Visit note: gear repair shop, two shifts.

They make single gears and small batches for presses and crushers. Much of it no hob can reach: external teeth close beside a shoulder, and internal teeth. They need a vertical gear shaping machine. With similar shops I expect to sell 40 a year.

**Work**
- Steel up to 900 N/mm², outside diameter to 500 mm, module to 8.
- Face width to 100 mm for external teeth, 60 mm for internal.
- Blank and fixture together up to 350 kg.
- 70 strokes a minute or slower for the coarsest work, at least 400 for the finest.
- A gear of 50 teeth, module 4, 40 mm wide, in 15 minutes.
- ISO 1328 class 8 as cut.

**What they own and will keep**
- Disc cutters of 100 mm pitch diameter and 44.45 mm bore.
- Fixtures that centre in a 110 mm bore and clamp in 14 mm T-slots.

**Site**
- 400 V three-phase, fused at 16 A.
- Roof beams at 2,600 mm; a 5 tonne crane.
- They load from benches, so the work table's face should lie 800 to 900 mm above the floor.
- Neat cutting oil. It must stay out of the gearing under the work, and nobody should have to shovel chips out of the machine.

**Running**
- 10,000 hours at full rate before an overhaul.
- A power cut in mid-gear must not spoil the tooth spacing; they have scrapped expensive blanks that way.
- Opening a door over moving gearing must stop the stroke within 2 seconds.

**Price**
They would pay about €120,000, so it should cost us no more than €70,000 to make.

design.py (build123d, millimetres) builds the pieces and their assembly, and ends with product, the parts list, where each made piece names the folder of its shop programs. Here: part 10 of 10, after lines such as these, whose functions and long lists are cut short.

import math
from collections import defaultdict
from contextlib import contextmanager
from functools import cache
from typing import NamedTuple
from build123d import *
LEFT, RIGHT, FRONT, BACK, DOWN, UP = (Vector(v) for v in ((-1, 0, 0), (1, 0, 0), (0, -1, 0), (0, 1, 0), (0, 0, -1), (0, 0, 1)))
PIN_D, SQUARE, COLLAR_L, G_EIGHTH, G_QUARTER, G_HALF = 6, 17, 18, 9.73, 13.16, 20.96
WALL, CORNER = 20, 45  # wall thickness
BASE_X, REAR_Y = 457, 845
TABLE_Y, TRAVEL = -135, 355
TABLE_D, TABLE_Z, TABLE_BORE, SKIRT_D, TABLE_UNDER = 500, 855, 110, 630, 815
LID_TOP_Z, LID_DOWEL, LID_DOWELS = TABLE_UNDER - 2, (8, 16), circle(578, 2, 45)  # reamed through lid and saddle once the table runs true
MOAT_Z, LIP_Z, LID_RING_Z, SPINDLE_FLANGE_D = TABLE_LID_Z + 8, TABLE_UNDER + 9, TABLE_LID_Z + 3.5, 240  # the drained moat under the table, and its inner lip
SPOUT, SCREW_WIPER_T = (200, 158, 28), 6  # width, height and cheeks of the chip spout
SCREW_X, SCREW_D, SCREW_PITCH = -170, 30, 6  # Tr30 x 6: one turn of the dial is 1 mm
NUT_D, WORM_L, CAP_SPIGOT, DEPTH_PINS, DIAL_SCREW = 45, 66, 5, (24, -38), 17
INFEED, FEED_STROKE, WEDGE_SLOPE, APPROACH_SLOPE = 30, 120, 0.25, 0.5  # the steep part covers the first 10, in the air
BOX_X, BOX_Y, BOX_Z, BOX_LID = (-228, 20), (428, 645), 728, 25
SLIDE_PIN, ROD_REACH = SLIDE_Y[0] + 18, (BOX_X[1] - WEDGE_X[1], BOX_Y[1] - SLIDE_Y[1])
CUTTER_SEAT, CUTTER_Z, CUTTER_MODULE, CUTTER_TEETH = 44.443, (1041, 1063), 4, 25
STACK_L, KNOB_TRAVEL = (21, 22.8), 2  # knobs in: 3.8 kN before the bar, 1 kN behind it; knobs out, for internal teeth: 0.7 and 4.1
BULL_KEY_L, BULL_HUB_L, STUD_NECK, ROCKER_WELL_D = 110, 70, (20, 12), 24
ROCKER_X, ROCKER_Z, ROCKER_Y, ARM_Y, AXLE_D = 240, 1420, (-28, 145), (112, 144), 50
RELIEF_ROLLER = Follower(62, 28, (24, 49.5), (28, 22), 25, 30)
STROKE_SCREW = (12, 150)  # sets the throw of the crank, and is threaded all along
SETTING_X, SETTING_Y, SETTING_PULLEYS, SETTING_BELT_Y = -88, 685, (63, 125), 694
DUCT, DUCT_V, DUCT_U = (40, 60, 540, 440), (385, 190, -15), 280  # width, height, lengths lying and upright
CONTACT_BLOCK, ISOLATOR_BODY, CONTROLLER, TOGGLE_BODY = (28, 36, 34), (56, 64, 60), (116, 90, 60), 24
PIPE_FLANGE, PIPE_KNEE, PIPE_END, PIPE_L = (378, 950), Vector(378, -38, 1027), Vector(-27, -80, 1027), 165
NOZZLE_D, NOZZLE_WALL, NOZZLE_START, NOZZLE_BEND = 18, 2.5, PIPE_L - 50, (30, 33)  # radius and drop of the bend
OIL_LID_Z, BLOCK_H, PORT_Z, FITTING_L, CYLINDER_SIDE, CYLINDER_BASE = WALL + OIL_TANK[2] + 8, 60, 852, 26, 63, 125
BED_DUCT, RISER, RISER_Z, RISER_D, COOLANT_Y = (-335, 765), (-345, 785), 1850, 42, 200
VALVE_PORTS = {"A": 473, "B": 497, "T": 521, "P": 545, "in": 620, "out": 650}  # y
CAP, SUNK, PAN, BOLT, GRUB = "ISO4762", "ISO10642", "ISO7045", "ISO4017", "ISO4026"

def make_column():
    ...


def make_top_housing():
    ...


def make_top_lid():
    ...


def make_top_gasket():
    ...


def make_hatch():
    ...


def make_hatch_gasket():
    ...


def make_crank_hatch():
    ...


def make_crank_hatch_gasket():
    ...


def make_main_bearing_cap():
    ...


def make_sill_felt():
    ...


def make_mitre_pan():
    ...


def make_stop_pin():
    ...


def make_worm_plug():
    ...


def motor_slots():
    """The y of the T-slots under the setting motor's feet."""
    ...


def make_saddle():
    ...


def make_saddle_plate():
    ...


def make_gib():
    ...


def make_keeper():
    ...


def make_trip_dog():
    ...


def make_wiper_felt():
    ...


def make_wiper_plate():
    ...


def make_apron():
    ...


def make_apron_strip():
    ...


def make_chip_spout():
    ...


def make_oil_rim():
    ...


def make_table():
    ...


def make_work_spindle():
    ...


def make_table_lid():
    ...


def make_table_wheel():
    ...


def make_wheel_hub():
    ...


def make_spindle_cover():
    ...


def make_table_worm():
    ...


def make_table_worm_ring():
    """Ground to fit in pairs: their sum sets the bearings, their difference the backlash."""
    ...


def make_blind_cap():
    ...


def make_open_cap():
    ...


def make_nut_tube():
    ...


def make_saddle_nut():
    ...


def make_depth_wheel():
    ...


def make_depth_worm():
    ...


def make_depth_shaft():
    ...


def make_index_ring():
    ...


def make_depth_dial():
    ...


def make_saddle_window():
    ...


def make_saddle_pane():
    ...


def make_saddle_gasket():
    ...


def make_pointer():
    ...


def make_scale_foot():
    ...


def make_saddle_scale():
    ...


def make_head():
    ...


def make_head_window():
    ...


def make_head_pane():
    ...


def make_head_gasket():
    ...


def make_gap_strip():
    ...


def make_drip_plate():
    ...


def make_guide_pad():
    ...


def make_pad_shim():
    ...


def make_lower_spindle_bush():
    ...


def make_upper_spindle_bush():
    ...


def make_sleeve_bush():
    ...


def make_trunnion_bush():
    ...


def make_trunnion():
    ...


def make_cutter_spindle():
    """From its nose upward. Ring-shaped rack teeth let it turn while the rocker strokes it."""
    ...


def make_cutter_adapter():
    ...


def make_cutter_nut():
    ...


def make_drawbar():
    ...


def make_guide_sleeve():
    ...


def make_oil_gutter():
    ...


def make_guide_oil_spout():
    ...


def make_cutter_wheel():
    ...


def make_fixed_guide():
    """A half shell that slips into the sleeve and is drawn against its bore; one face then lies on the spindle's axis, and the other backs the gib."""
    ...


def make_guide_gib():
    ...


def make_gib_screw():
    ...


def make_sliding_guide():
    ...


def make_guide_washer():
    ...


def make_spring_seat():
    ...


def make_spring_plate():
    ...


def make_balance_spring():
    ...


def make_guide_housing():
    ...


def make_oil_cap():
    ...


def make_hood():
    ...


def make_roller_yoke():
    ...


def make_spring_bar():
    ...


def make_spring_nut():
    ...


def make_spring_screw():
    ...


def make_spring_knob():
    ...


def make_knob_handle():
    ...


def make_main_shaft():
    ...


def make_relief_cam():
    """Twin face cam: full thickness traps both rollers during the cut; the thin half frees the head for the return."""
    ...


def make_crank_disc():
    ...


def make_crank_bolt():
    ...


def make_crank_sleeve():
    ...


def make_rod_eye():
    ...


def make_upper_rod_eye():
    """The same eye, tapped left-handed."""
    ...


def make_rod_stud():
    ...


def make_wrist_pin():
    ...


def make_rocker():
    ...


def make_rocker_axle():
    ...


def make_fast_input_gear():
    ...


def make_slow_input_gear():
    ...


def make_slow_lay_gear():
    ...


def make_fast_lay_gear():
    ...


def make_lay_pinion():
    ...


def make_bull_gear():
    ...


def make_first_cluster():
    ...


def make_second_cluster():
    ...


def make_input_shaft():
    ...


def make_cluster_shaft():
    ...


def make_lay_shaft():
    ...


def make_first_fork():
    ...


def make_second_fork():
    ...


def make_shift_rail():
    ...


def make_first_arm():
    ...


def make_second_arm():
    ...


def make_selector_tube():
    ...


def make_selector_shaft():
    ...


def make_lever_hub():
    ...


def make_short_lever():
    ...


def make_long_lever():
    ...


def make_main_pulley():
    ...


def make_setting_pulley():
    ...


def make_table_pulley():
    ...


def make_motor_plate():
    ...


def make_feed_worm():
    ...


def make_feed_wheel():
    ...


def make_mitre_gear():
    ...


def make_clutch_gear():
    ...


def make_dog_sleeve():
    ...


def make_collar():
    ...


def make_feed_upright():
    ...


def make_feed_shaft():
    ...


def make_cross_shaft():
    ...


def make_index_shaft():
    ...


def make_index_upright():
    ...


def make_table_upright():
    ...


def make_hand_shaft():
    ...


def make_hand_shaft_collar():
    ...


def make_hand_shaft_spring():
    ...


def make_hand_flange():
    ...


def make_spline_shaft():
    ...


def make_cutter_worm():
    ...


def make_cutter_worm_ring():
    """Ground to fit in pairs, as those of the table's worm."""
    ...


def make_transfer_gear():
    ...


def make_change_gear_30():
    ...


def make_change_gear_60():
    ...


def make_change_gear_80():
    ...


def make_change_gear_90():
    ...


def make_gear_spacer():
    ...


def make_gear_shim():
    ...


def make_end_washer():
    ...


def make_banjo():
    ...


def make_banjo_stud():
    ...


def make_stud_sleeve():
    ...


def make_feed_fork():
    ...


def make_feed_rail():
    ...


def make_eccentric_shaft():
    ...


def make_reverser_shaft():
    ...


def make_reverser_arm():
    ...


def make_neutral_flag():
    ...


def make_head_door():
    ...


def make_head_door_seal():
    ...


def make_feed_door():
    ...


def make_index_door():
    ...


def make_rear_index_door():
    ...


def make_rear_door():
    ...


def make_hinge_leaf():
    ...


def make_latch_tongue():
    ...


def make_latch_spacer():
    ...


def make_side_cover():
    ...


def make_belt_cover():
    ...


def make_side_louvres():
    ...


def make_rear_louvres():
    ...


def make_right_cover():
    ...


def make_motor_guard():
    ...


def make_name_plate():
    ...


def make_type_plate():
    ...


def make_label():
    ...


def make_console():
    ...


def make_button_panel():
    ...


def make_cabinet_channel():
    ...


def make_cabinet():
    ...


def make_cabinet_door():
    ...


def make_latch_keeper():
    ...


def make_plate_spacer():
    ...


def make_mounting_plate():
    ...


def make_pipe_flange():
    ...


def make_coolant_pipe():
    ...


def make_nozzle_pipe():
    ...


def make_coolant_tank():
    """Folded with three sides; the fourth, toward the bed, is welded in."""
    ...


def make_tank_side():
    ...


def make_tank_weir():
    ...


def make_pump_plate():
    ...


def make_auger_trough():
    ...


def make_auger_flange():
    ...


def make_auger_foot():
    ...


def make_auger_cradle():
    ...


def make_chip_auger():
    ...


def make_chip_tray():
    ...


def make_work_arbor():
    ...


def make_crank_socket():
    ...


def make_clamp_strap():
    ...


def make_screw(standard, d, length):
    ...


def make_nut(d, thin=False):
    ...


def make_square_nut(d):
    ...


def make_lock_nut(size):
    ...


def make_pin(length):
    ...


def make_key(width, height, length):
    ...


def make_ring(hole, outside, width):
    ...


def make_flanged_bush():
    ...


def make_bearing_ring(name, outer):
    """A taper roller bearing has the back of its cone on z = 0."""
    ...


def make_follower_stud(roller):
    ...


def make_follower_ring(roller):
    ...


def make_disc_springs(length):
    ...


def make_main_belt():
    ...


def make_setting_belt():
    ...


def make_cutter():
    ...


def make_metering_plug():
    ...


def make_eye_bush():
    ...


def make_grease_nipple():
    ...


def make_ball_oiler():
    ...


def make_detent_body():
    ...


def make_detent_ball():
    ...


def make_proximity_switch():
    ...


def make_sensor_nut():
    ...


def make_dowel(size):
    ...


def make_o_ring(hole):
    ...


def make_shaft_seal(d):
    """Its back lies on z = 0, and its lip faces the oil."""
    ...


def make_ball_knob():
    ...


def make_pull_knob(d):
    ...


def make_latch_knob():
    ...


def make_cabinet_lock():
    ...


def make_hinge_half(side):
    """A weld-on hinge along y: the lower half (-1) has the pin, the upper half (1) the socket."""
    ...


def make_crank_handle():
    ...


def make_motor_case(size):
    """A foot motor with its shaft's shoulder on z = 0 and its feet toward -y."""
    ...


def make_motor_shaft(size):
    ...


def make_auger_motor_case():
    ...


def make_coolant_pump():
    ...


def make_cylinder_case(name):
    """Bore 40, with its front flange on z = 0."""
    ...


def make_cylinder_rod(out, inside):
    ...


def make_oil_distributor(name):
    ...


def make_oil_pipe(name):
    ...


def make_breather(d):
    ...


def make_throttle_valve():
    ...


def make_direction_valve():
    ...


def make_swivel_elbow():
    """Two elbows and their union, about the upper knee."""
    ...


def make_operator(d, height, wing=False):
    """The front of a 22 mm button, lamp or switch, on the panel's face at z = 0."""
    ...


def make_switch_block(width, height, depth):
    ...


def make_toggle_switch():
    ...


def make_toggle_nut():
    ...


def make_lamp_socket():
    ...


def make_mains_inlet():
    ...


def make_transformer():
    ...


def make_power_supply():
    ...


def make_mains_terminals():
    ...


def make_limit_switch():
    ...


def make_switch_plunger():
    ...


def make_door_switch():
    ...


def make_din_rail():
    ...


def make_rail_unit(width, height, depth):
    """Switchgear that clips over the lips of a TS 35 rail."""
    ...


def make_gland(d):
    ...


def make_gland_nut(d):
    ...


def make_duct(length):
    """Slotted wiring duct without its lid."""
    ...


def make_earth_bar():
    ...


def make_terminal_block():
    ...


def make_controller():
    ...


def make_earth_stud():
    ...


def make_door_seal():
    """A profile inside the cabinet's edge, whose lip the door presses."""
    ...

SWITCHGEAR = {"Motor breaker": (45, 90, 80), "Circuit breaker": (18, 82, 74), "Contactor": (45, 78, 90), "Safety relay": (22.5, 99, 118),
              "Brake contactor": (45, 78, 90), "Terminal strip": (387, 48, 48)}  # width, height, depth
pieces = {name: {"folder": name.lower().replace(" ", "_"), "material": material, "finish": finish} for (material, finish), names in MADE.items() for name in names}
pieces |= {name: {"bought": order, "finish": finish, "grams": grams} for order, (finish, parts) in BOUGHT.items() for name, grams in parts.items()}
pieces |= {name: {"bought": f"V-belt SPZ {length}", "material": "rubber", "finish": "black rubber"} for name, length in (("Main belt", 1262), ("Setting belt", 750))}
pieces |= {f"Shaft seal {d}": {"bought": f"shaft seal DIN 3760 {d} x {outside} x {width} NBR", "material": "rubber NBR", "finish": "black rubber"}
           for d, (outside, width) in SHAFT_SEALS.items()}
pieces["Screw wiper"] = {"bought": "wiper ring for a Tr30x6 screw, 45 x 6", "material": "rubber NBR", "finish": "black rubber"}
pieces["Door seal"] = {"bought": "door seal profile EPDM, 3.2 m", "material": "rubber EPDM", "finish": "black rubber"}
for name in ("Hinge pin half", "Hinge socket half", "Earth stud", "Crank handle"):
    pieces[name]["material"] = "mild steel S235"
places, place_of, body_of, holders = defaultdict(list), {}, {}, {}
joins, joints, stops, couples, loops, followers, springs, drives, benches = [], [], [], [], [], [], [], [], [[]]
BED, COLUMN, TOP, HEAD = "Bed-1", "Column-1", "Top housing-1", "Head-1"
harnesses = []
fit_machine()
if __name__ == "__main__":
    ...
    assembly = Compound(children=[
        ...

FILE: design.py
        places["Feed cylinder rod"][0] * make_cylinder_rod(ROD_REACH[0], FEED_STROKE + 105),  # Feed cylinder rod-1
        *[place * make_screw(CAP, 10, 30) for place in places["Cap screw M10x30"]],  # Cap screw M10x30
        places["Holding cylinder case"][0] * make_cylinder_case("Holding"),  # Holding cylinder case-1
        places["Holding cylinder rod"][0] * make_cylinder_rod(ROD_REACH[1], 106),  # Holding cylinder rod-1
        places["Cylinder vent"][0] * make_breather(G_QUARTER),  # Cylinder vent-1
        places["Setting motor case"][0] * make_motor_case(80),  # Setting motor case-1
        places["Setting motor shaft"][0] * make_motor_shaft(80),  # Setting motor shaft-1
        *[place * make_key(6, 6, 32) for place in places["Key 6x6x32"]],  # Key 6x6x32
        places["Setting pulley"][0] * make_setting_pulley(),  # Setting pulley-1
        places["Column"][0] * make_column(),  # Column-1
        *[place * make_label() for place in places["Label"]],  # Label
        *[place * make_screw(PAN, 3, 6) for place in places["Pan screw M3x6"]],  # Pan screw M3x6
        places["Terminal block"][0] * make_terminal_block(),  # Terminal block-1
        places["Earth washer"][0] * make_ring(6.4, 12, 1.6),  # Earth washer-1
        *[place * make_flanged_bush() for place in places["Flanged bush"]],  # Flanged bush
        *[place * make_mitre_gear() for place in places["Mitre gear"]],  # Mitre gear
        places["Table upright"][0] * make_table_upright(),  # Table upright-1
        *[place * make_collar() for place in places["Collar"]],  # Collar
        places["Spline shaft"][0] * make_spline_shaft(),  # Spline shaft-1
        places["Table pulley"][0] * make_table_pulley(),  # Table pulley-1
        places["Hand flange"][0] * make_hand_flange(),  # Hand flange-1
        *[place * make_screw(CAP, 6, 20) for place in places["Cap screw M6x20"]],  # Cap screw M6x20
        places["Hand shaft"][0] * make_hand_shaft(),  # Hand shaft-1
        places["Hand shaft collar"][0] * make_hand_shaft_collar(),  # Hand shaft collar-1
        places["Hand shaft spring"][0] * make_hand_shaft_spring(),  # Hand shaft spring-1
        *[place * make_index_shaft() for place in places["Index shaft"]],  # Index shaft
        places["Index upright"][0] * make_index_upright(),  # Index upright-1
        places["Feed worm"][0] * make_feed_worm(),  # Feed worm-1
        places["Bull gear"][0] * make_bull_gear(),  # Bull gear-1
        places["Main shaft"][0] * make_main_shaft(),  # Main shaft-1
        places["Outer ring 32213"][0] * make_bearing_ring("32213", outer=True),  # Outer ring 32213-1
        places["Inner ring 32213"][0] * make_bearing_ring("32213", outer=False),  # Inner ring 32213-1
        places["Key 18x11x110"][0] * make_key(18, 11, BULL_KEY_L),  # Key 18x11x110-1
        places["Mitre pan"][0] * make_mitre_pan(),  # Mitre pan-1
        places["O-ring 100"][0] * make_o_ring(100),  # O-ring 100-1
        places["Main bearing cap"][0] * make_main_bearing_cap(),  # Main bearing cap-1
        places["Relief cam"][0] * make_relief_cam(),  # Relief cam-1
        places["Crank disc"][0] * make_crank_disc(),  # Crank disc-1
        places["Stroke screw"][0] * make_screw(CAP, *STROKE_SCREW),  # Stroke screw-1
        *[place * make_screw(CAP, 12, 65) for place in places["Cap screw M12x65"]],  # Cap screw M12x65
        places["Outer ring 32211"][0] * make_bearing_ring("32211", outer=True),  # Outer ring 32211-1
        places["Inner ring 32211"][0] * make_bearing_ring("32211", outer=False),  # Inner ring 32211-1
        places["Lock nut KM11"][0] * make_lock_nut(11),  # Lock nut KM11-1
        *[place * make_screw(GRUB, 8, 8) for place in places["Set screw M8x8"]],  # Set screw M8x8
        *[place * make_screw(CAP, 20, 60) for place in places["Cap screw M20x60"]],  # Cap screw M20x60
        places["Scale foot"][0] * make_scale_foot(),  # Scale foot-1
        places["Saddle scale"][0] * make_saddle_scale(),  # Saddle scale-1
        places["Saddle"][0] * make_saddle(),  # Saddle-1
        places["Shaft seal 130"][0] * make_shaft_seal(130),  # Shaft seal 130-1
        places["Shaft seal 240"][0] * make_shaft_seal(SPINDLE_FLANGE_D),  # Shaft seal 240-1
        places["O-ring 596"][0] * make_o_ring(596),  # O-ring 596-1
        *[place * make_metering_plug() for place in places["Metering plug"]],  # Metering plug
        places["Work spindle"][0] * make_work_spindle(),  # Work spindle-1
        places["Outer ring 32930"][0] * make_bearing_ring("32930", outer=True),  # Outer ring 32930-1
        places["Inner ring 32930"][0] * make_bearing_ring("32930", outer=False),  # Inner ring 32930-1
        places["Table lid"][0] * make_table_lid(),  # Table lid-1
        *[place * make_dowel(LID_DOWEL) for place in places["Lid dowel"]],  # Lid dowel
        *[place * make_key(18, 11, 32) for place in places["Key 18x11x32"]],  # Key 18x11x32
        places["Wheel hub"][0] * make_wheel_hub(),  # Wheel hub-1
        places["Table wheel"][0] * make_table_wheel(),  # Table wheel-1
        *[place * make_screw(CAP, 10, 25) for place in places["Cap screw M10x25"]],  # Cap screw M10x25
        places["Lock nut KM28"][0] * make_lock_nut(28),  # Lock nut KM28-1
        *[place * make_screw(CAP, 8, 20) for place in places["Cap screw M8x20"]],  # Cap screw M8x20
        places["Outer ring 32926"][0] * make_bearing_ring("32926", outer=True),  # Outer ring 32926-1
        places["Inner ring 32926"][0] * make_bearing_ring("32926", outer=False),  # Inner ring 32926-1
        places["Lock nut KM26"][0] * make_lock_nut(26),  # Lock nut KM26-1
        places["Spindle cover"][0] * make_spindle_cover(),  # Spindle cover-1
        places["Table worm"][0] * make_table_worm(),  # Table worm-1
        *[place * make_table_worm_ring() for place in places["Table worm ring"]],  # Table worm ring
        *[place * make_bearing_ring("32008", outer=True) for place in places["Outer ring 32008"]],  # Outer ring 32008
        *[place * make_bearing_ring("32008", outer=False) for place in places["Inner ring 32008"]],  # Inner ring 32008
        *[place * make_blind_cap() for place in places["Blind cap"]],  # Blind cap
        *[place * make_open_cap() for place in places["Open cap"]],  # Open cap
        *[place * make_shaft_seal(40) for place in places["Shaft seal 40"]],  # Shaft seal 40
        places["Oil rim"][0] * make_oil_rim(),  # Oil rim-1
        *[place * make_screw(SUNK, 6, 16) for place in places["Sunk screw M6x16"]],  # Sunk screw M6x16
        places["Table"][0] * make_table(),  # Table-1
        places["Nut tube"][0] * make_nut_tube(),  # Nut tube-1
        places["Saddle nut"][0] * make_saddle_nut(),  # Saddle nut-1
        *[place * make_o_ring(21) for place in places["O-ring 21"]],  # O-ring 21
        places["O-ring 52"][0] * make_o_ring(52),  # O-ring 52-1
        places["Depth wheel"][0] * make_depth_wheel(),  # Depth wheel-1
        places["Depth worm"][0] * make_depth_worm(),  # Depth worm-1
        places["Index ring"][0] * make_index_ring(),  # Index ring-1
        *[place * make_screw(SUNK, 5, 16) for place in places["Sunk screw M5x16"]],  # Sunk screw M5x16
        places["Depth shaft"][0] * make_depth_shaft(),  # Depth shaft-1
        places["Depth dial"][0] * make_depth_dial(),  # Depth dial-1
        *[place * make_screw(GRUB, 6, 10) for place in places["Set screw M6x10"]],  # Set screw M6x10
        places["Gib"][0] * make_gib(),  # Gib-1
        *[place * make_screw(GRUB, 10, 40) for place in places["Set screw M10x40"]],  # Set screw M10x40
        *[place * make_nut(10, thin=True) for place in places["Thin nut M10"]],  # Thin nut M10
        *[place * make_keeper() for place in places["Keeper"]],  # Keeper
        *[place * make_screw(BOLT, 10, 35) for place in places["Bolt M10x35"]],  # Bolt M10x35
        places["Trip dog"][0] * make_trip_dog(),  # Trip dog-1
        *[place * make_screw(CAP, 8, 50) for place in places["Cap screw M8x50"]],  # Cap screw M8x50
        places["Saddle plate"][0] * make_saddle_plate(),  # Saddle plate-1
        *[place * make_wiper_felt() for place in places["Wiper felt"]],  # Wiper felt
        *[place * make_wiper_plate() for place in places["Wiper plate"]],  # Wiper plate
        *[place * make_screw(PAN, 5, 25) for place in places["Pan screw M5x25"]],  # Pan screw M5x25
        places["Screw wiper"][0] * make_ring(SCREW_D, NUT_D, SCREW_WIPER_T),  # Screw wiper-1
        places["Chip spout"][0] * make_chip_spout(),  # Chip spout-1
        places["Sill felt"][0] * make_sill_felt(),  # Sill felt-1
        places["Apron"][0] * make_apron(),  # Apron-1
        places["Apron strip"][0] * make_apron_strip(),  # Apron strip-1
        places["Saddle gasket"][0] * make_saddle_gasket(),  # Saddle gasket-1
        places["Saddle pane"][0] * make_saddle_pane(),  # Saddle pane-1
        places["Saddle window"][0] * make_saddle_window(),  # Saddle window-1
        places["Pointer"][0] * make_pointer(),  # Pointer-1
        places["Stop pin"][0] * make_stop_pin(),  # Stop pin-1
        *[place * make_limit_switch() for place in places["Limit switch"]],  # Limit switch
        *[place * make_switch_plunger() for place in places["Switch plunger"]],  # Switch plunger
        *[place * make_screw(CAP, 5, 70) for place in places["Cap screw M5x70"]],  # Cap screw M5x70
        places["Head"][0] * make_head(),  # Head-1
        *[place * make_trunnion_bush() for place in places["Trunnion bush"]],  # Trunnion bush
        *[place * make_door_switch() for place in places["Door switch"]],  # Door switch
        *[place * make_hinge_leaf() for place in places["Hinge leaf"]],  # Hinge leaf
        *[place * make_screw(SUNK, 4, 12) for place in places["Sunk screw M4x12"]],  # Sunk screw M4x12
        places["Head door"][0] * make_head_door(),  # Head door-1
        places["Head door seal"][0] * make_head_door_seal(),  # Head door seal-1
        *[place * make_ring(0, 12, 4) for place in places["Door magnet"]],  # Door magnet
        *[place * make_pin(55) for place in places["Pin 6x55"]],  # Pin 6x55
        places["Latch knob"][0] * make_latch_knob(),  # Latch knob-1
        *[place * make_latch_tongue() for place in places["Latch tongue"]],  # Latch tongue
        *[place * make_nut(6) for place in places["Nut M6"]],  # Nut M6
        places["Lower spindle bush"][0] * make_lower_spindle_bush(),  # Lower spindle bush-1
        places["Shaft seal 90"][0] * make_shaft_seal(90),  # Shaft seal 90-1
        places["Upper spindle bush"][0] * make_upper_spindle_bush(),  # Upper spindle bush-1
        *[place * make_sleeve_bush() for place in places["Sleeve bush"]],  # Sleeve bush
        places["Guide sleeve"][0] * make_guide_sleeve(),  # Guide sleeve-1
        places["Oil gutter"][0] * make_oil_gutter(),  # Oil gutter-1
        *[place * make_pad_shim() for place in places["Pad shim"]],  # Pad shim
        *[place * make_guide_pad() for place in places["Guide pad"]],  # Guide pad
        places["Cutter wheel"][0] * make_cutter_wheel(),  # Cutter wheel-1
        places["Fixed guide"][0] * make_fixed_guide(),  # Fixed guide-1
        places["Guide gib"][0] * make_guide_gib(),  # Guide gib-1
        places["Gib screw"][0] * make_gib_screw(),  # Gib screw-1
        places["Guide housing"][0] * make_guide_housing(),  # Guide housing-1
        places["Oil cap"][0] * make_oil_cap(),  # Oil cap-1
        places["Cutter spindle"][0] * make_cutter_spindle(),  # Cutter spindle-1
        places["Key 14x9x100"][0] * make_key(14, 9, 100),  # Key 14x9x100-1
        places["Sliding guide"][0] * make_sliding_guide(),  # Sliding guide-1
        places["Cutter adapter"][0] * make_cutter_adapter(),  # Cutter adapter-1
        places["Drawbar"][0] * make_drawbar(),  # Drawbar-1
        places["Guide washer"][0] * make_guide_washer(),  # Guide washer-1
        *[place * make_nut(20) for place in places["Nut M20"]],  # Nut M20
        places["Spring seat"][0] * make_spring_seat(),  # Spring seat-1
        places["Balance spring"][0] * make_balance_spring(),  # Balance spring-1
        places["Spring plate"][0] * make_spring_plate(),  # Spring plate-1
        places["Cutter"][0] * make_cutter(),  # Cutter-1
        places["Cutter nut"][0] * make_cutter_nut(),  # Cutter nut-1
        places["Roller yoke"][0] * make_roller_yoke(),  # Roller yoke-1
        *[place * make_follower_stud(RELIEF_ROLLER) for place in places["Relief follower stud"]],  # Relief follower stud
        *[place * make_follower_ring(RELIEF_ROLLER) for place in places["Relief follower ring"]],  # Relief follower ring
        *[place * make_nut(24, thin=True) for place in places["Relief follower nut"]],  # Relief follower nut
        *[place * make_screw(CAP, 12, 35) for place in places["Cap screw M12x35"]],  # Cap screw M12x35
        places["Spring bar"][0] * make_spring_bar(),  # Spring bar-1
        places["Head gasket"][0] * make_head_gasket(),  # Head gasket-1
        places["Head pane"][0] * make_head_pane(),  # Head pane-1
        places["Head window"][0] * make_head_window(),  # Head window-1
        places["Rocker"][0] * make_rocker(),  # Rocker-1
        *[place * make_ring(AXLE_D, AXLE_D + 10, 50) for place in places["Rocker bush"]],  # Rocker bush
        places["Rocker axle"][0] * make_rocker_axle(),  # Rocker axle-1
        places["Rod stud"][0] * make_rod_stud(),  # Rod stud-1
        places["Thin nut M24"][0] * make_nut(24, thin=True),  # Thin nut M24-1
        places["Rod eye"][0] * make_rod_eye(),  # Rod eye-1
        places["Left-hand nut"][0] * make_nut(24, thin=True),  # Left-hand nut-1
        places["Upper rod eye"][0] * make_upper_rod_eye(),  # Upper rod eye-1
        *[place * make_eye_bush() for place in places["Eye bush"]],  # Eye bush
        *[place * make_grease_nipple() for place in places["Grease nipple"]],  # Grease nipple
        *[place * make_ball_oiler() for place in places["Ball oiler"]],  # Ball oiler
        *[place * make_detent_body() for place in places["Detent body"]],  # Detent body
        *[place * make_detent_ball() for place in places["Detent ball"]],  # Detent ball
        *[place * make_proximity_switch() for place in places["Proximity switch"]],  # Proximity switch
        *[place * make_sensor_nut() for place in places["Sensor nut"]],  # Sensor nut
        places["Crank sleeve"][0] * make_crank_sleeve(),  # Crank sleeve-1
        places["Crank bolt"][0] * make_crank_bolt(),  # Crank bolt-1
        places["Nut M24"][0] * make_nut(24),  # Nut M24-1
        places["Wrist pin"][0] * make_wrist_pin(),  # Wrist pin-1
        places["Drip plate"][0] * make_drip_plate(),  # Drip plate-1
        *[place * make_screw(SUNK, 8, 20) for place in places["Sunk screw M8x20"]],  # Sunk screw M8x20
        *[place * make_gap_strip() for place in places["Gap strip"]],  # Gap strip
        *[place * make_screw(PAN, 5, 12) for place in places["Pan screw M5x12"]],  # Pan screw M5x12
        *[place * make_spring_nut() for place in places["Spring nut"]],  # Spring nut
        places["Disc springs"][0] * make_disc_springs(STACK_L[0]),  # Disc springs-1
        places["Rear disc springs"][0] * make_disc_springs(STACK_L[1]),  # Rear disc springs-1
        *[place * make_spring_screw() for place in places["Spring screw"]],  # Spring screw
        *[place * make_spring_knob() for place in places["Spring knob"]],  # Spring knob
        *[place * make_knob_handle() for place in places["Knob handle"]],  # Knob handle
        places["Slow lay gear"][0] * make_slow_lay_gear(),  # Slow lay gear-1
        places["Fast lay gear"][0] * make_fast_lay_gear(),  # Fast lay gear-1
        places["Lay pinion"][0] * make_lay_pinion(),  # Lay pinion-1
        places["Lay shaft"][0] * make_lay_shaft(),  # Lay shaft-1
        *[place * make_key(14, 9, 36) for place in places["Key 14x9x36"]],  # Key 14x9x36
        *[place * make_bearing_ring("6008", outer=True) for place in places["Outer ring 6008"]],  # Outer ring 6008
        *[place * make_bearing_ring("6008", outer=False) for place in places["Inner ring 6008"]],  # Inner ring 6008
        places["Top housing"][0] * make_top_housing(),  # Top housing-1
        *[place * make_screw(CAP, 16, 45) for place in places["Cap screw M16x45"]],  # Cap screw M16x45
        places["Cutter worm"][0] * make_cutter_worm(),  # Cutter worm-1

        *[place * make_cutter_worm_ring() for place in places["Cutter worm ring"]],  # Cutter worm ring
        *[place * make_trunnion() for place in places["Trunnion"]],  # Trunnion
        *[place * make_bearing_ring("6205", outer=True) for place in places["Outer ring 6205"]],  # Outer ring 6205
        *[place * make_bearing_ring("6205", outer=False) for place in places["Inner ring 6205"]],  # Inner ring 6205
        *[place * make_transfer_gear() for place in places["Transfer gear"]],  # Transfer gear
        *[place * make_worm_plug() for place in places["Worm plug"]],  # Worm plug
        *[place * make_dog_sleeve() for place in places["Dog sleeve"]],  # Dog sleeve
        *[place * make_clutch_gear() for place in places["Clutch gear"]],  # Clutch gear
        places["Cross shaft"][0] * make_cross_shaft(),  # Cross shaft-1
        places["Reverser arm"][0] * make_reverser_arm(),  # Reverser arm-1
        places["Neutral flag"][0] * make_neutral_flag(),  # Neutral flag-1
        places["Reverser shaft"][0] * make_reverser_shaft(),  # Reverser shaft-1
        *[place * make_ring(21, 37, 0.5) for place in places["Wave washer M20"]],  # Wave washer M20
        *[place * make_lever_hub() for place in places["Lever hub"]],  # Lever hub
        *[place * make_long_lever() for place in places["Long lever"]],  # Long lever
        *[place * make_ball_knob() for place in places["Ball knob"]],  # Ball knob
        places["Feed shaft"][0] * make_feed_shaft(),  # Feed shaft-1
        places["Feed fork"][0] * make_feed_fork(),  # Feed fork-1
        places["Feed rail"][0] * make_feed_rail(),  # Feed rail-1
        places["Feed wheel"][0] * make_feed_wheel(),  # Feed wheel-1
        places["Feed upright"][0] * make_feed_upright(),  # Feed upright-1
        places["Eccentric shaft"][0] * make_eccentric_shaft(),  # Eccentric shaft-1
        places["Short lever"][0] * make_short_lever(),  # Short lever-1
        places["Second arm"][0] * make_second_arm(),  # Second arm-1
        places["First arm"][0] * make_first_arm(),  # First arm-1
        places["Wave washer M30"][0] * make_ring(31, 56, 0.5),  # Wave washer M30-1
        places["Selector tube"][0] * make_selector_tube(),  # Selector tube-1
        places["Selector shaft"][0] * make_selector_shaft(),  # Selector shaft-1
        places["Second cluster"][0] * make_second_cluster(),  # Second cluster-1
        places["Second fork"][0] * make_second_fork(),  # Second fork-1
        places["First cluster"][0] * make_first_cluster(),  # First cluster-1
        places["First fork"][0] * make_first_fork(),  # First fork-1
        *[place * make_shift_rail() for place in places["Shift rail"]],  # Shift rail
        places["Cluster shaft"][0] * make_cluster_shaft(),  # Cluster shaft-1
        places["Fast input gear"][0] * make_fast_input_gear(),  # Fast input gear-1
        places["Slow input gear"][0] * make_slow_input_gear(),  # Slow input gear-1
        places["Input shaft"][0] * make_input_shaft(),  # Input shaft-1
        *[place * make_key(10, 8, 36) for place in places["Key 10x8x36"]],  # Key 10x8x36
        *[place * make_main_pulley() for place in places["Main pulley"]],  # Main pulley
        places["Oil distributor"][0] * make_oil_distributor("Oil distributor"),  # Oil distributor-1
        *[place * make_screw(CAP, 5, 40) for place in places["Cap screw M5x40"]],  # Cap screw M5x40
        places["Trunnion oil pipe"][0] * make_oil_pipe("Trunnion oil pipe"),  # Trunnion oil pipe-1
        places["Reverser oil pipe"][0] * make_oil_pipe("Reverser oil pipe"),  # Reverser oil pipe-1
        places["Feed oil pipe"][0] * make_oil_pipe("Feed oil pipe"),  # Feed oil pipe-1
        places["Slow lay oil pipe"][0] * make_oil_pipe("Slow lay oil pipe"),  # Slow lay oil pipe-1
        places["Fast lay oil pipe"][0] * make_oil_pipe("Fast lay oil pipe"),  # Fast lay oil pipe-1
        places["Fast input oil pipe"][0] * make_oil_pipe("Fast input oil pipe"),  # Fast input oil pipe-1
        places["Slow input oil pipe"][0] * make_oil_pipe("Slow input oil pipe"),  # Slow input oil pipe-1
        places["Index oil pipe"][0] * make_oil_pipe("Index oil pipe"),  # Index oil pipe-1
        places["Pinion oil pipe"][0] * make_oil_pipe("Pinion oil pipe"),  # Pinion oil pipe-1
        places["Front roller oil pipe"][0] * make_oil_pipe("Front roller oil pipe"),  # Front roller oil pipe-1
        places["Rear roller oil pipe"][0] * make_oil_pipe("Rear roller oil pipe"),  # Rear roller oil pipe-1
        places["Rocker oil pipe"][0] * make_oil_pipe("Rocker oil pipe"),  # Rocker oil pipe-1
        places["Crank oil distributor"][0] * make_oil_distributor("Crank oil distributor"),  # Crank oil distributor-1
        places["Guide oil spout"][0] * make_guide_oil_spout(),  # Guide oil spout-1
        *[place * make_screw("ROD", 16, 105) for place in places["Stud M16x105"]],  # Stud M16x105
        *[place * make_nut(16, thin=True) for place in places["Thin nut M16"]],  # Thin nut M16
        places["Motor plate"][0] * make_motor_plate(),  # Motor plate-1
        places["Main motor case"][0] * make_motor_case(132),  # Main motor case-1
        places["Main motor shaft"][0] * make_motor_shaft(132),  # Main motor shaft-1
        *[place * make_nut(16) for place in places["Nut M16"]],  # Nut M16
        *[place * make_main_belt() for place in places["Main belt"]],  # Main belt
        places["Setting belt"][0] * make_setting_belt(),  # Setting belt-1
        places["Change gear 90"][0] * make_change_gear_90(),  # Change gear 90-1
        *[place * make_gear_spacer() for place in places["Gear spacer"]],  # Gear spacer
        *[place * make_end_washer() for place in places["End washer"]],  # End washer
        places["Change gear 30"][0] * make_change_gear_30(),  # Change gear 30-1
        places["Stud sleeve"][0] * make_stud_sleeve(),  # Stud sleeve-1
        *[place * make_change_gear_80() for place in places["Change gear 80"]],  # Change gear 80
        places["Gear shim"][0] * make_gear_shim(),  # Gear shim-1
        places["Banjo stud"][0] * make_banjo_stud(),  # Banjo stud-1
        places["Banjo"][0] * make_banjo(),  # Banjo-1
        places["Square nut"][0] * make_square_nut(12),  # Square nut-1
        *[place * make_change_gear_60() for place in places["Change gear 60"]],  # Change gear 60
        places["Hood"][0] * make_hood(),  # Hood-1
        places["Top gasket"][0] * make_top_gasket(),  # Top gasket-1
        places["Hatch gasket"][0] * make_hatch_gasket(),  # Hatch gasket-1
        places["Crank hatch gasket"][0] * make_crank_hatch_gasket(),  # Crank hatch gasket-1
        places["Crank hatch"][0] * make_crank_hatch(),  # Crank hatch-1
        *[place * make_o_ring(15) for place in places["O-ring 15"]],  # O-ring 15
        places["Top lid"][0] * make_top_lid(),  # Top lid-1
        places["Hatch"][0] * make_hatch(),  # Hatch-1
        *[place * make_screw(CAP, 6, 16) for place in places["Cap screw M6x16"]],  # Cap screw M6x16
        places["Belt cover"][0] * make_belt_cover(),  # Belt cover-1
        places["Side cover"][0] * make_side_cover(),  # Side cover-1
        *[place * make_screw(CAP, 8, 35) for place in places["Cap screw M8x35"]],  # Cap screw M8x35
        places["Side louvres"][0] * make_side_louvres(),  # Side louvres-1
        places["Rear louvres"][0] * make_rear_louvres(),  # Rear louvres-1
        places["Right cover"][0] * make_right_cover(),  # Right cover-1
        places["Name plate"][0] * make_name_plate(),  # Name plate-1
        places["Type plate"][0] * make_type_plate(),  # Type plate-1
        places["Mains inlet"][0] * make_mains_inlet(),  # Mains inlet-1
        places["Lamp socket"][0] * make_lamp_socket(),  # Lamp socket-1
        places["Throttle valve"][0] * make_throttle_valve(),  # Throttle valve-1
        places["Direction valve"][0] * make_direction_valve(),  # Direction valve-1
        places["Thumb knob"][0] * make_pull_knob(20),  # Thumb knob-1
        places["Feed door"][0] * make_feed_door(),  # Feed door-1
        *[place * make_pull_knob(32) for place in places["Pull knob"]],  # Pull knob
        places["Index door"][0] * make_index_door(),  # Index door-1
        places["Rear index door"][0] * make_rear_index_door(),  # Rear index door-1
        places["Rear door"][0] * make_rear_door(),  # Rear door-1
        places["Pipe flange"][0] * make_pipe_flange(),  # Pipe flange-1
        places["Swivel elbow"][0] * make_swivel_elbow(),  # Swivel elbow-1
        places["Coolant pipe"][0] * make_coolant_pipe(),  # Coolant pipe-1
        places["Nozzle pipe"][0] * make_nozzle_pipe(),  # Nozzle pipe-1
        places["Coolant tank"][0] * make_coolant_tank(),  # Coolant tank-1
        places["Tank side"][0] * make_tank_side(),  # Tank side-1
        *[place * make_tank_weir() for place in places["Tank weir"]],  # Tank weir
        places["Pump plate"][0] * make_pump_plate(),  # Pump plate-1
        places["Coolant pump"][0] * make_coolant_pump(),  # Coolant pump-1
        places["Auger trough"][0] * make_auger_trough(),  # Auger trough-1
        places["Auger flange"][0] * make_auger_flange(),  # Auger flange-1
        places["Auger foot"][0] * make_auger_foot(),  # Auger foot-1
        *[place * make_auger_cradle() for place in places["Auger cradle"]],  # Auger cradle
        places["Auger motor case"][0] * make_auger_motor_case(),  # Auger motor case-1
        places["Auger motor shaft"][0] * make_motor_shaft(80),  # Auger motor shaft-1
        places["Chip auger"][0] * make_chip_auger(),  # Chip auger-1
        places["Chip tray"][0] * make_chip_tray(),  # Chip tray-1
        *[place * make_cabinet_channel() for place in places["Cabinet channel"]],  # Cabinet channel
        places["Cabinet"][0] * make_cabinet(),  # Cabinet-1
        places["Latch keeper"][0] * make_latch_keeper(),  # Latch keeper-1
        *[place * make_earth_stud() for place in places["Earth stud"]],  # Earth stud
        *[place * make_gland_nut(12) for place in places["Gland nut M12"]],  # Gland nut M12
        places["Gland nut M25"][0] * make_gland_nut(25),  # Gland nut M25-1
        *[place * make_gland_nut(20) for place in places["Gland nut M20"]],  # Gland nut M20
        *[place * make_gland(16) for place in places["Gland M16"]],  # Gland M16
        *[place * make_gland_nut(16) for place in places["Gland nut M16"]],  # Gland nut M16
        *[place * make_plate_spacer() for place in places["Plate spacer"]],  # Plate spacer
        places["Mounting plate"][0] * make_mounting_plate(),  # Mounting plate-1
        *[place * make_din_rail() for place in places["DIN rail"]],  # DIN rail
        *[place * make_rail_unit(*SWITCHGEAR["Motor breaker"]) for place in places["Motor breaker"]],  # Motor breaker
        *[place * make_rail_unit(*SWITCHGEAR["Circuit breaker"]) for place in places["Circuit breaker"]],  # Circuit breaker
        *[place * make_rail_unit(*SWITCHGEAR["Contactor"]) for place in places["Contactor"]],  # Contactor
        places["Safety relay"][0] * make_rail_unit(*SWITCHGEAR["Safety relay"]),  # Safety relay-1
        places["Brake contactor"][0] * make_rail_unit(*SWITCHGEAR["Brake contactor"]),  # Brake contactor-1
        places["Terminal strip"][0] * make_rail_unit(*SWITCHGEAR["Terminal strip"]),  # Terminal strip-1
        places["Transformer"][0] * make_transformer(),  # Transformer-1
        places["Power supply"][0] * make_power_supply(),  # Power supply-1
        places["Mains terminals"][0] * make_mains_terminals(),  # Mains terminals-1
        places["Cabinet lock"][0] * make_cabinet_lock(),  # Cabinet lock-1
        places["Controller"][0] * make_controller(),  # Controller-1
        places["Earth bar"][0] * make_earth_bar(),  # Earth bar-1
        places["Upright duct"][0] * make_duct(DUCT[3]),  # Upright duct-1
        *[place * make_duct(DUCT[2]) for place in places["Duct"]],  # Duct
        places["Isolator handle"][0] * make_operator(56, 18, wing=True),  # Isolator handle-1
        places["Isolator"][0] * make_switch_block(*ISOLATOR_BODY),  # Isolator-1
        places["Door seal"][0] * make_door_seal(),  # Door seal-1
        places["Cabinet door"][0] * make_cabinet_door(),  # Cabinet door-1
        places["Latch spacer"][0] * make_latch_spacer(),  # Latch spacer-1
        *[place * make_hinge_half(-1) for place in places["Hinge pin half"]],  # Hinge pin half
        *[place * make_hinge_half(1) for place in places["Hinge socket half"]],  # Hinge socket half
        places["Motor guard"][0] * make_motor_guard(),  # Motor guard-1
        places["Console"][0] * make_console(),  # Console-1
        places["Button panel"][0] * make_button_panel(),  # Button panel-1
        *[place * make_operator(24, 14) for place in places["Black button"]],  # Black button
        *[place * make_switch_block(*CONTACT_BLOCK) for place in places["Contact block"]],  # Contact block
        *[place * make_operator(24, 14) for place in places["Red button"]],  # Red button
        *[place * make_operator(24, 14, wing=True) for place in places["Selector switch"]],  # Selector switch
        places["Stop button"][0] * make_operator(36, 24),  # Stop button-1
        places["Pilot lamp"][0] * make_operator(20, 16),  # Pilot lamp-1
        *[place * make_toggle_switch() for place in places["Toggle switch"]],  # Toggle switch
        *[place * make_toggle_nut() for place in places["Toggle nut"]],  # Toggle nut
        places["Work arbor"][0] * make_work_arbor(),  # Work arbor-1
        places["Crank socket"][0] * make_crank_socket(),  # Crank socket-1
        places["Crank handle"][0] * make_crank_handle(),  # Crank handle-1
        places["Clamp strap"][0] * make_clamp_strap(),  # Clamp strap-1
    ])

    valve_x = WALL - BASE_X + FITTING_L - 2
    product = {
        "name": "Vertical gear shaping machine",
        "yearly": 40,
        "pieces": pieces,
        "bodies": {body: [copy for copy, its in body_of.items() if its == body] for body in dict.fromkeys(body_of.values())},
        "joins": joins,
        "joints": sorted(joints, key=lambda joint: joint["name"].endswith("detent")),
        "stops": stops,
        "loops": loops,
        "couples": couples,
        "followers": followers,
        "springs": springs,
        "drives": drives,
        "harnesses": harnesses,
        "order": benches[0],
        "tools": [{"on": "Table-1", "at": [0, TABLE_Y, TABLE_Z], "payload_kg": 400}, {"on": "Cutter-1", "at": [0, 0, CUTTER_Z[0]], "payload_kg": 5}],
        "tolerances": {"together": [["Saddle", "Table lid"]]},
        "stands": False,
        "mounted": [BED],
        "show": [{"move": {"front index door": 150, "feed door": 120}, "seconds": 1},
                 {"move": {"crank": 2160, "wedge": FEED_STROKE, "auger": 360}, "seconds": 4, "steady": True},
                 {"move": {"depth dial": 14400}, "seconds": 1}],
        "spec": {
            "grams": 4200000,
            "size": [1380, 1700, 2325],
            "volts": 400,
            "watts": 6500,
            "work": [{"drive": "wedge", "by": "fluid", "out": "infeed", "travel": INFEED, "newtons": 6000, "rated": 5000}],
            "loads": [{"on": "Cutter-1", "newtons": 8000, "way": UP}, {"on": "Table-1", "newtons": 12000, "way": DOWN}],
            "flows": [{"of": "cutting oil", "bar": 0.4, "bore": 6, "in": [BASE_X + FITTING_L - 2, COOLANT_Y, PIPE_FLANGE[1]],
                       "out": PIPE_END + DOWN * (NOZZLE_BEND[1] - 2)},
                      *({"of": "hydraulic oil", "bar": 40, "bore": 5, "in": [valve_x, VALVE_PORTS[inlet], PORT_Z], "out": [valve_x, VALVE_PORTS[outlet], PORT_Z]}
                        for inlet, outlet in (("P", "A"), ("B", "T"), ("in", "out")))],
            "mates": [["Cutter spindle-1", "MT5 socket"], ["Cutter adapter-1", "MT5 shank"], ["Table-1", "T-slot 14"], ["Motor plate-1", "IEC 132S base"],
                      ["Feed box lid-1", "IEC 80 base", [SETTING_X, sum(motor_slots()) / 2, BOX_Z + BOX_LID], list(UP)],
                      ["Pipe flange-1", "G1/2 port"], ["Button panel-1", "22 hole"]],
        },
    }
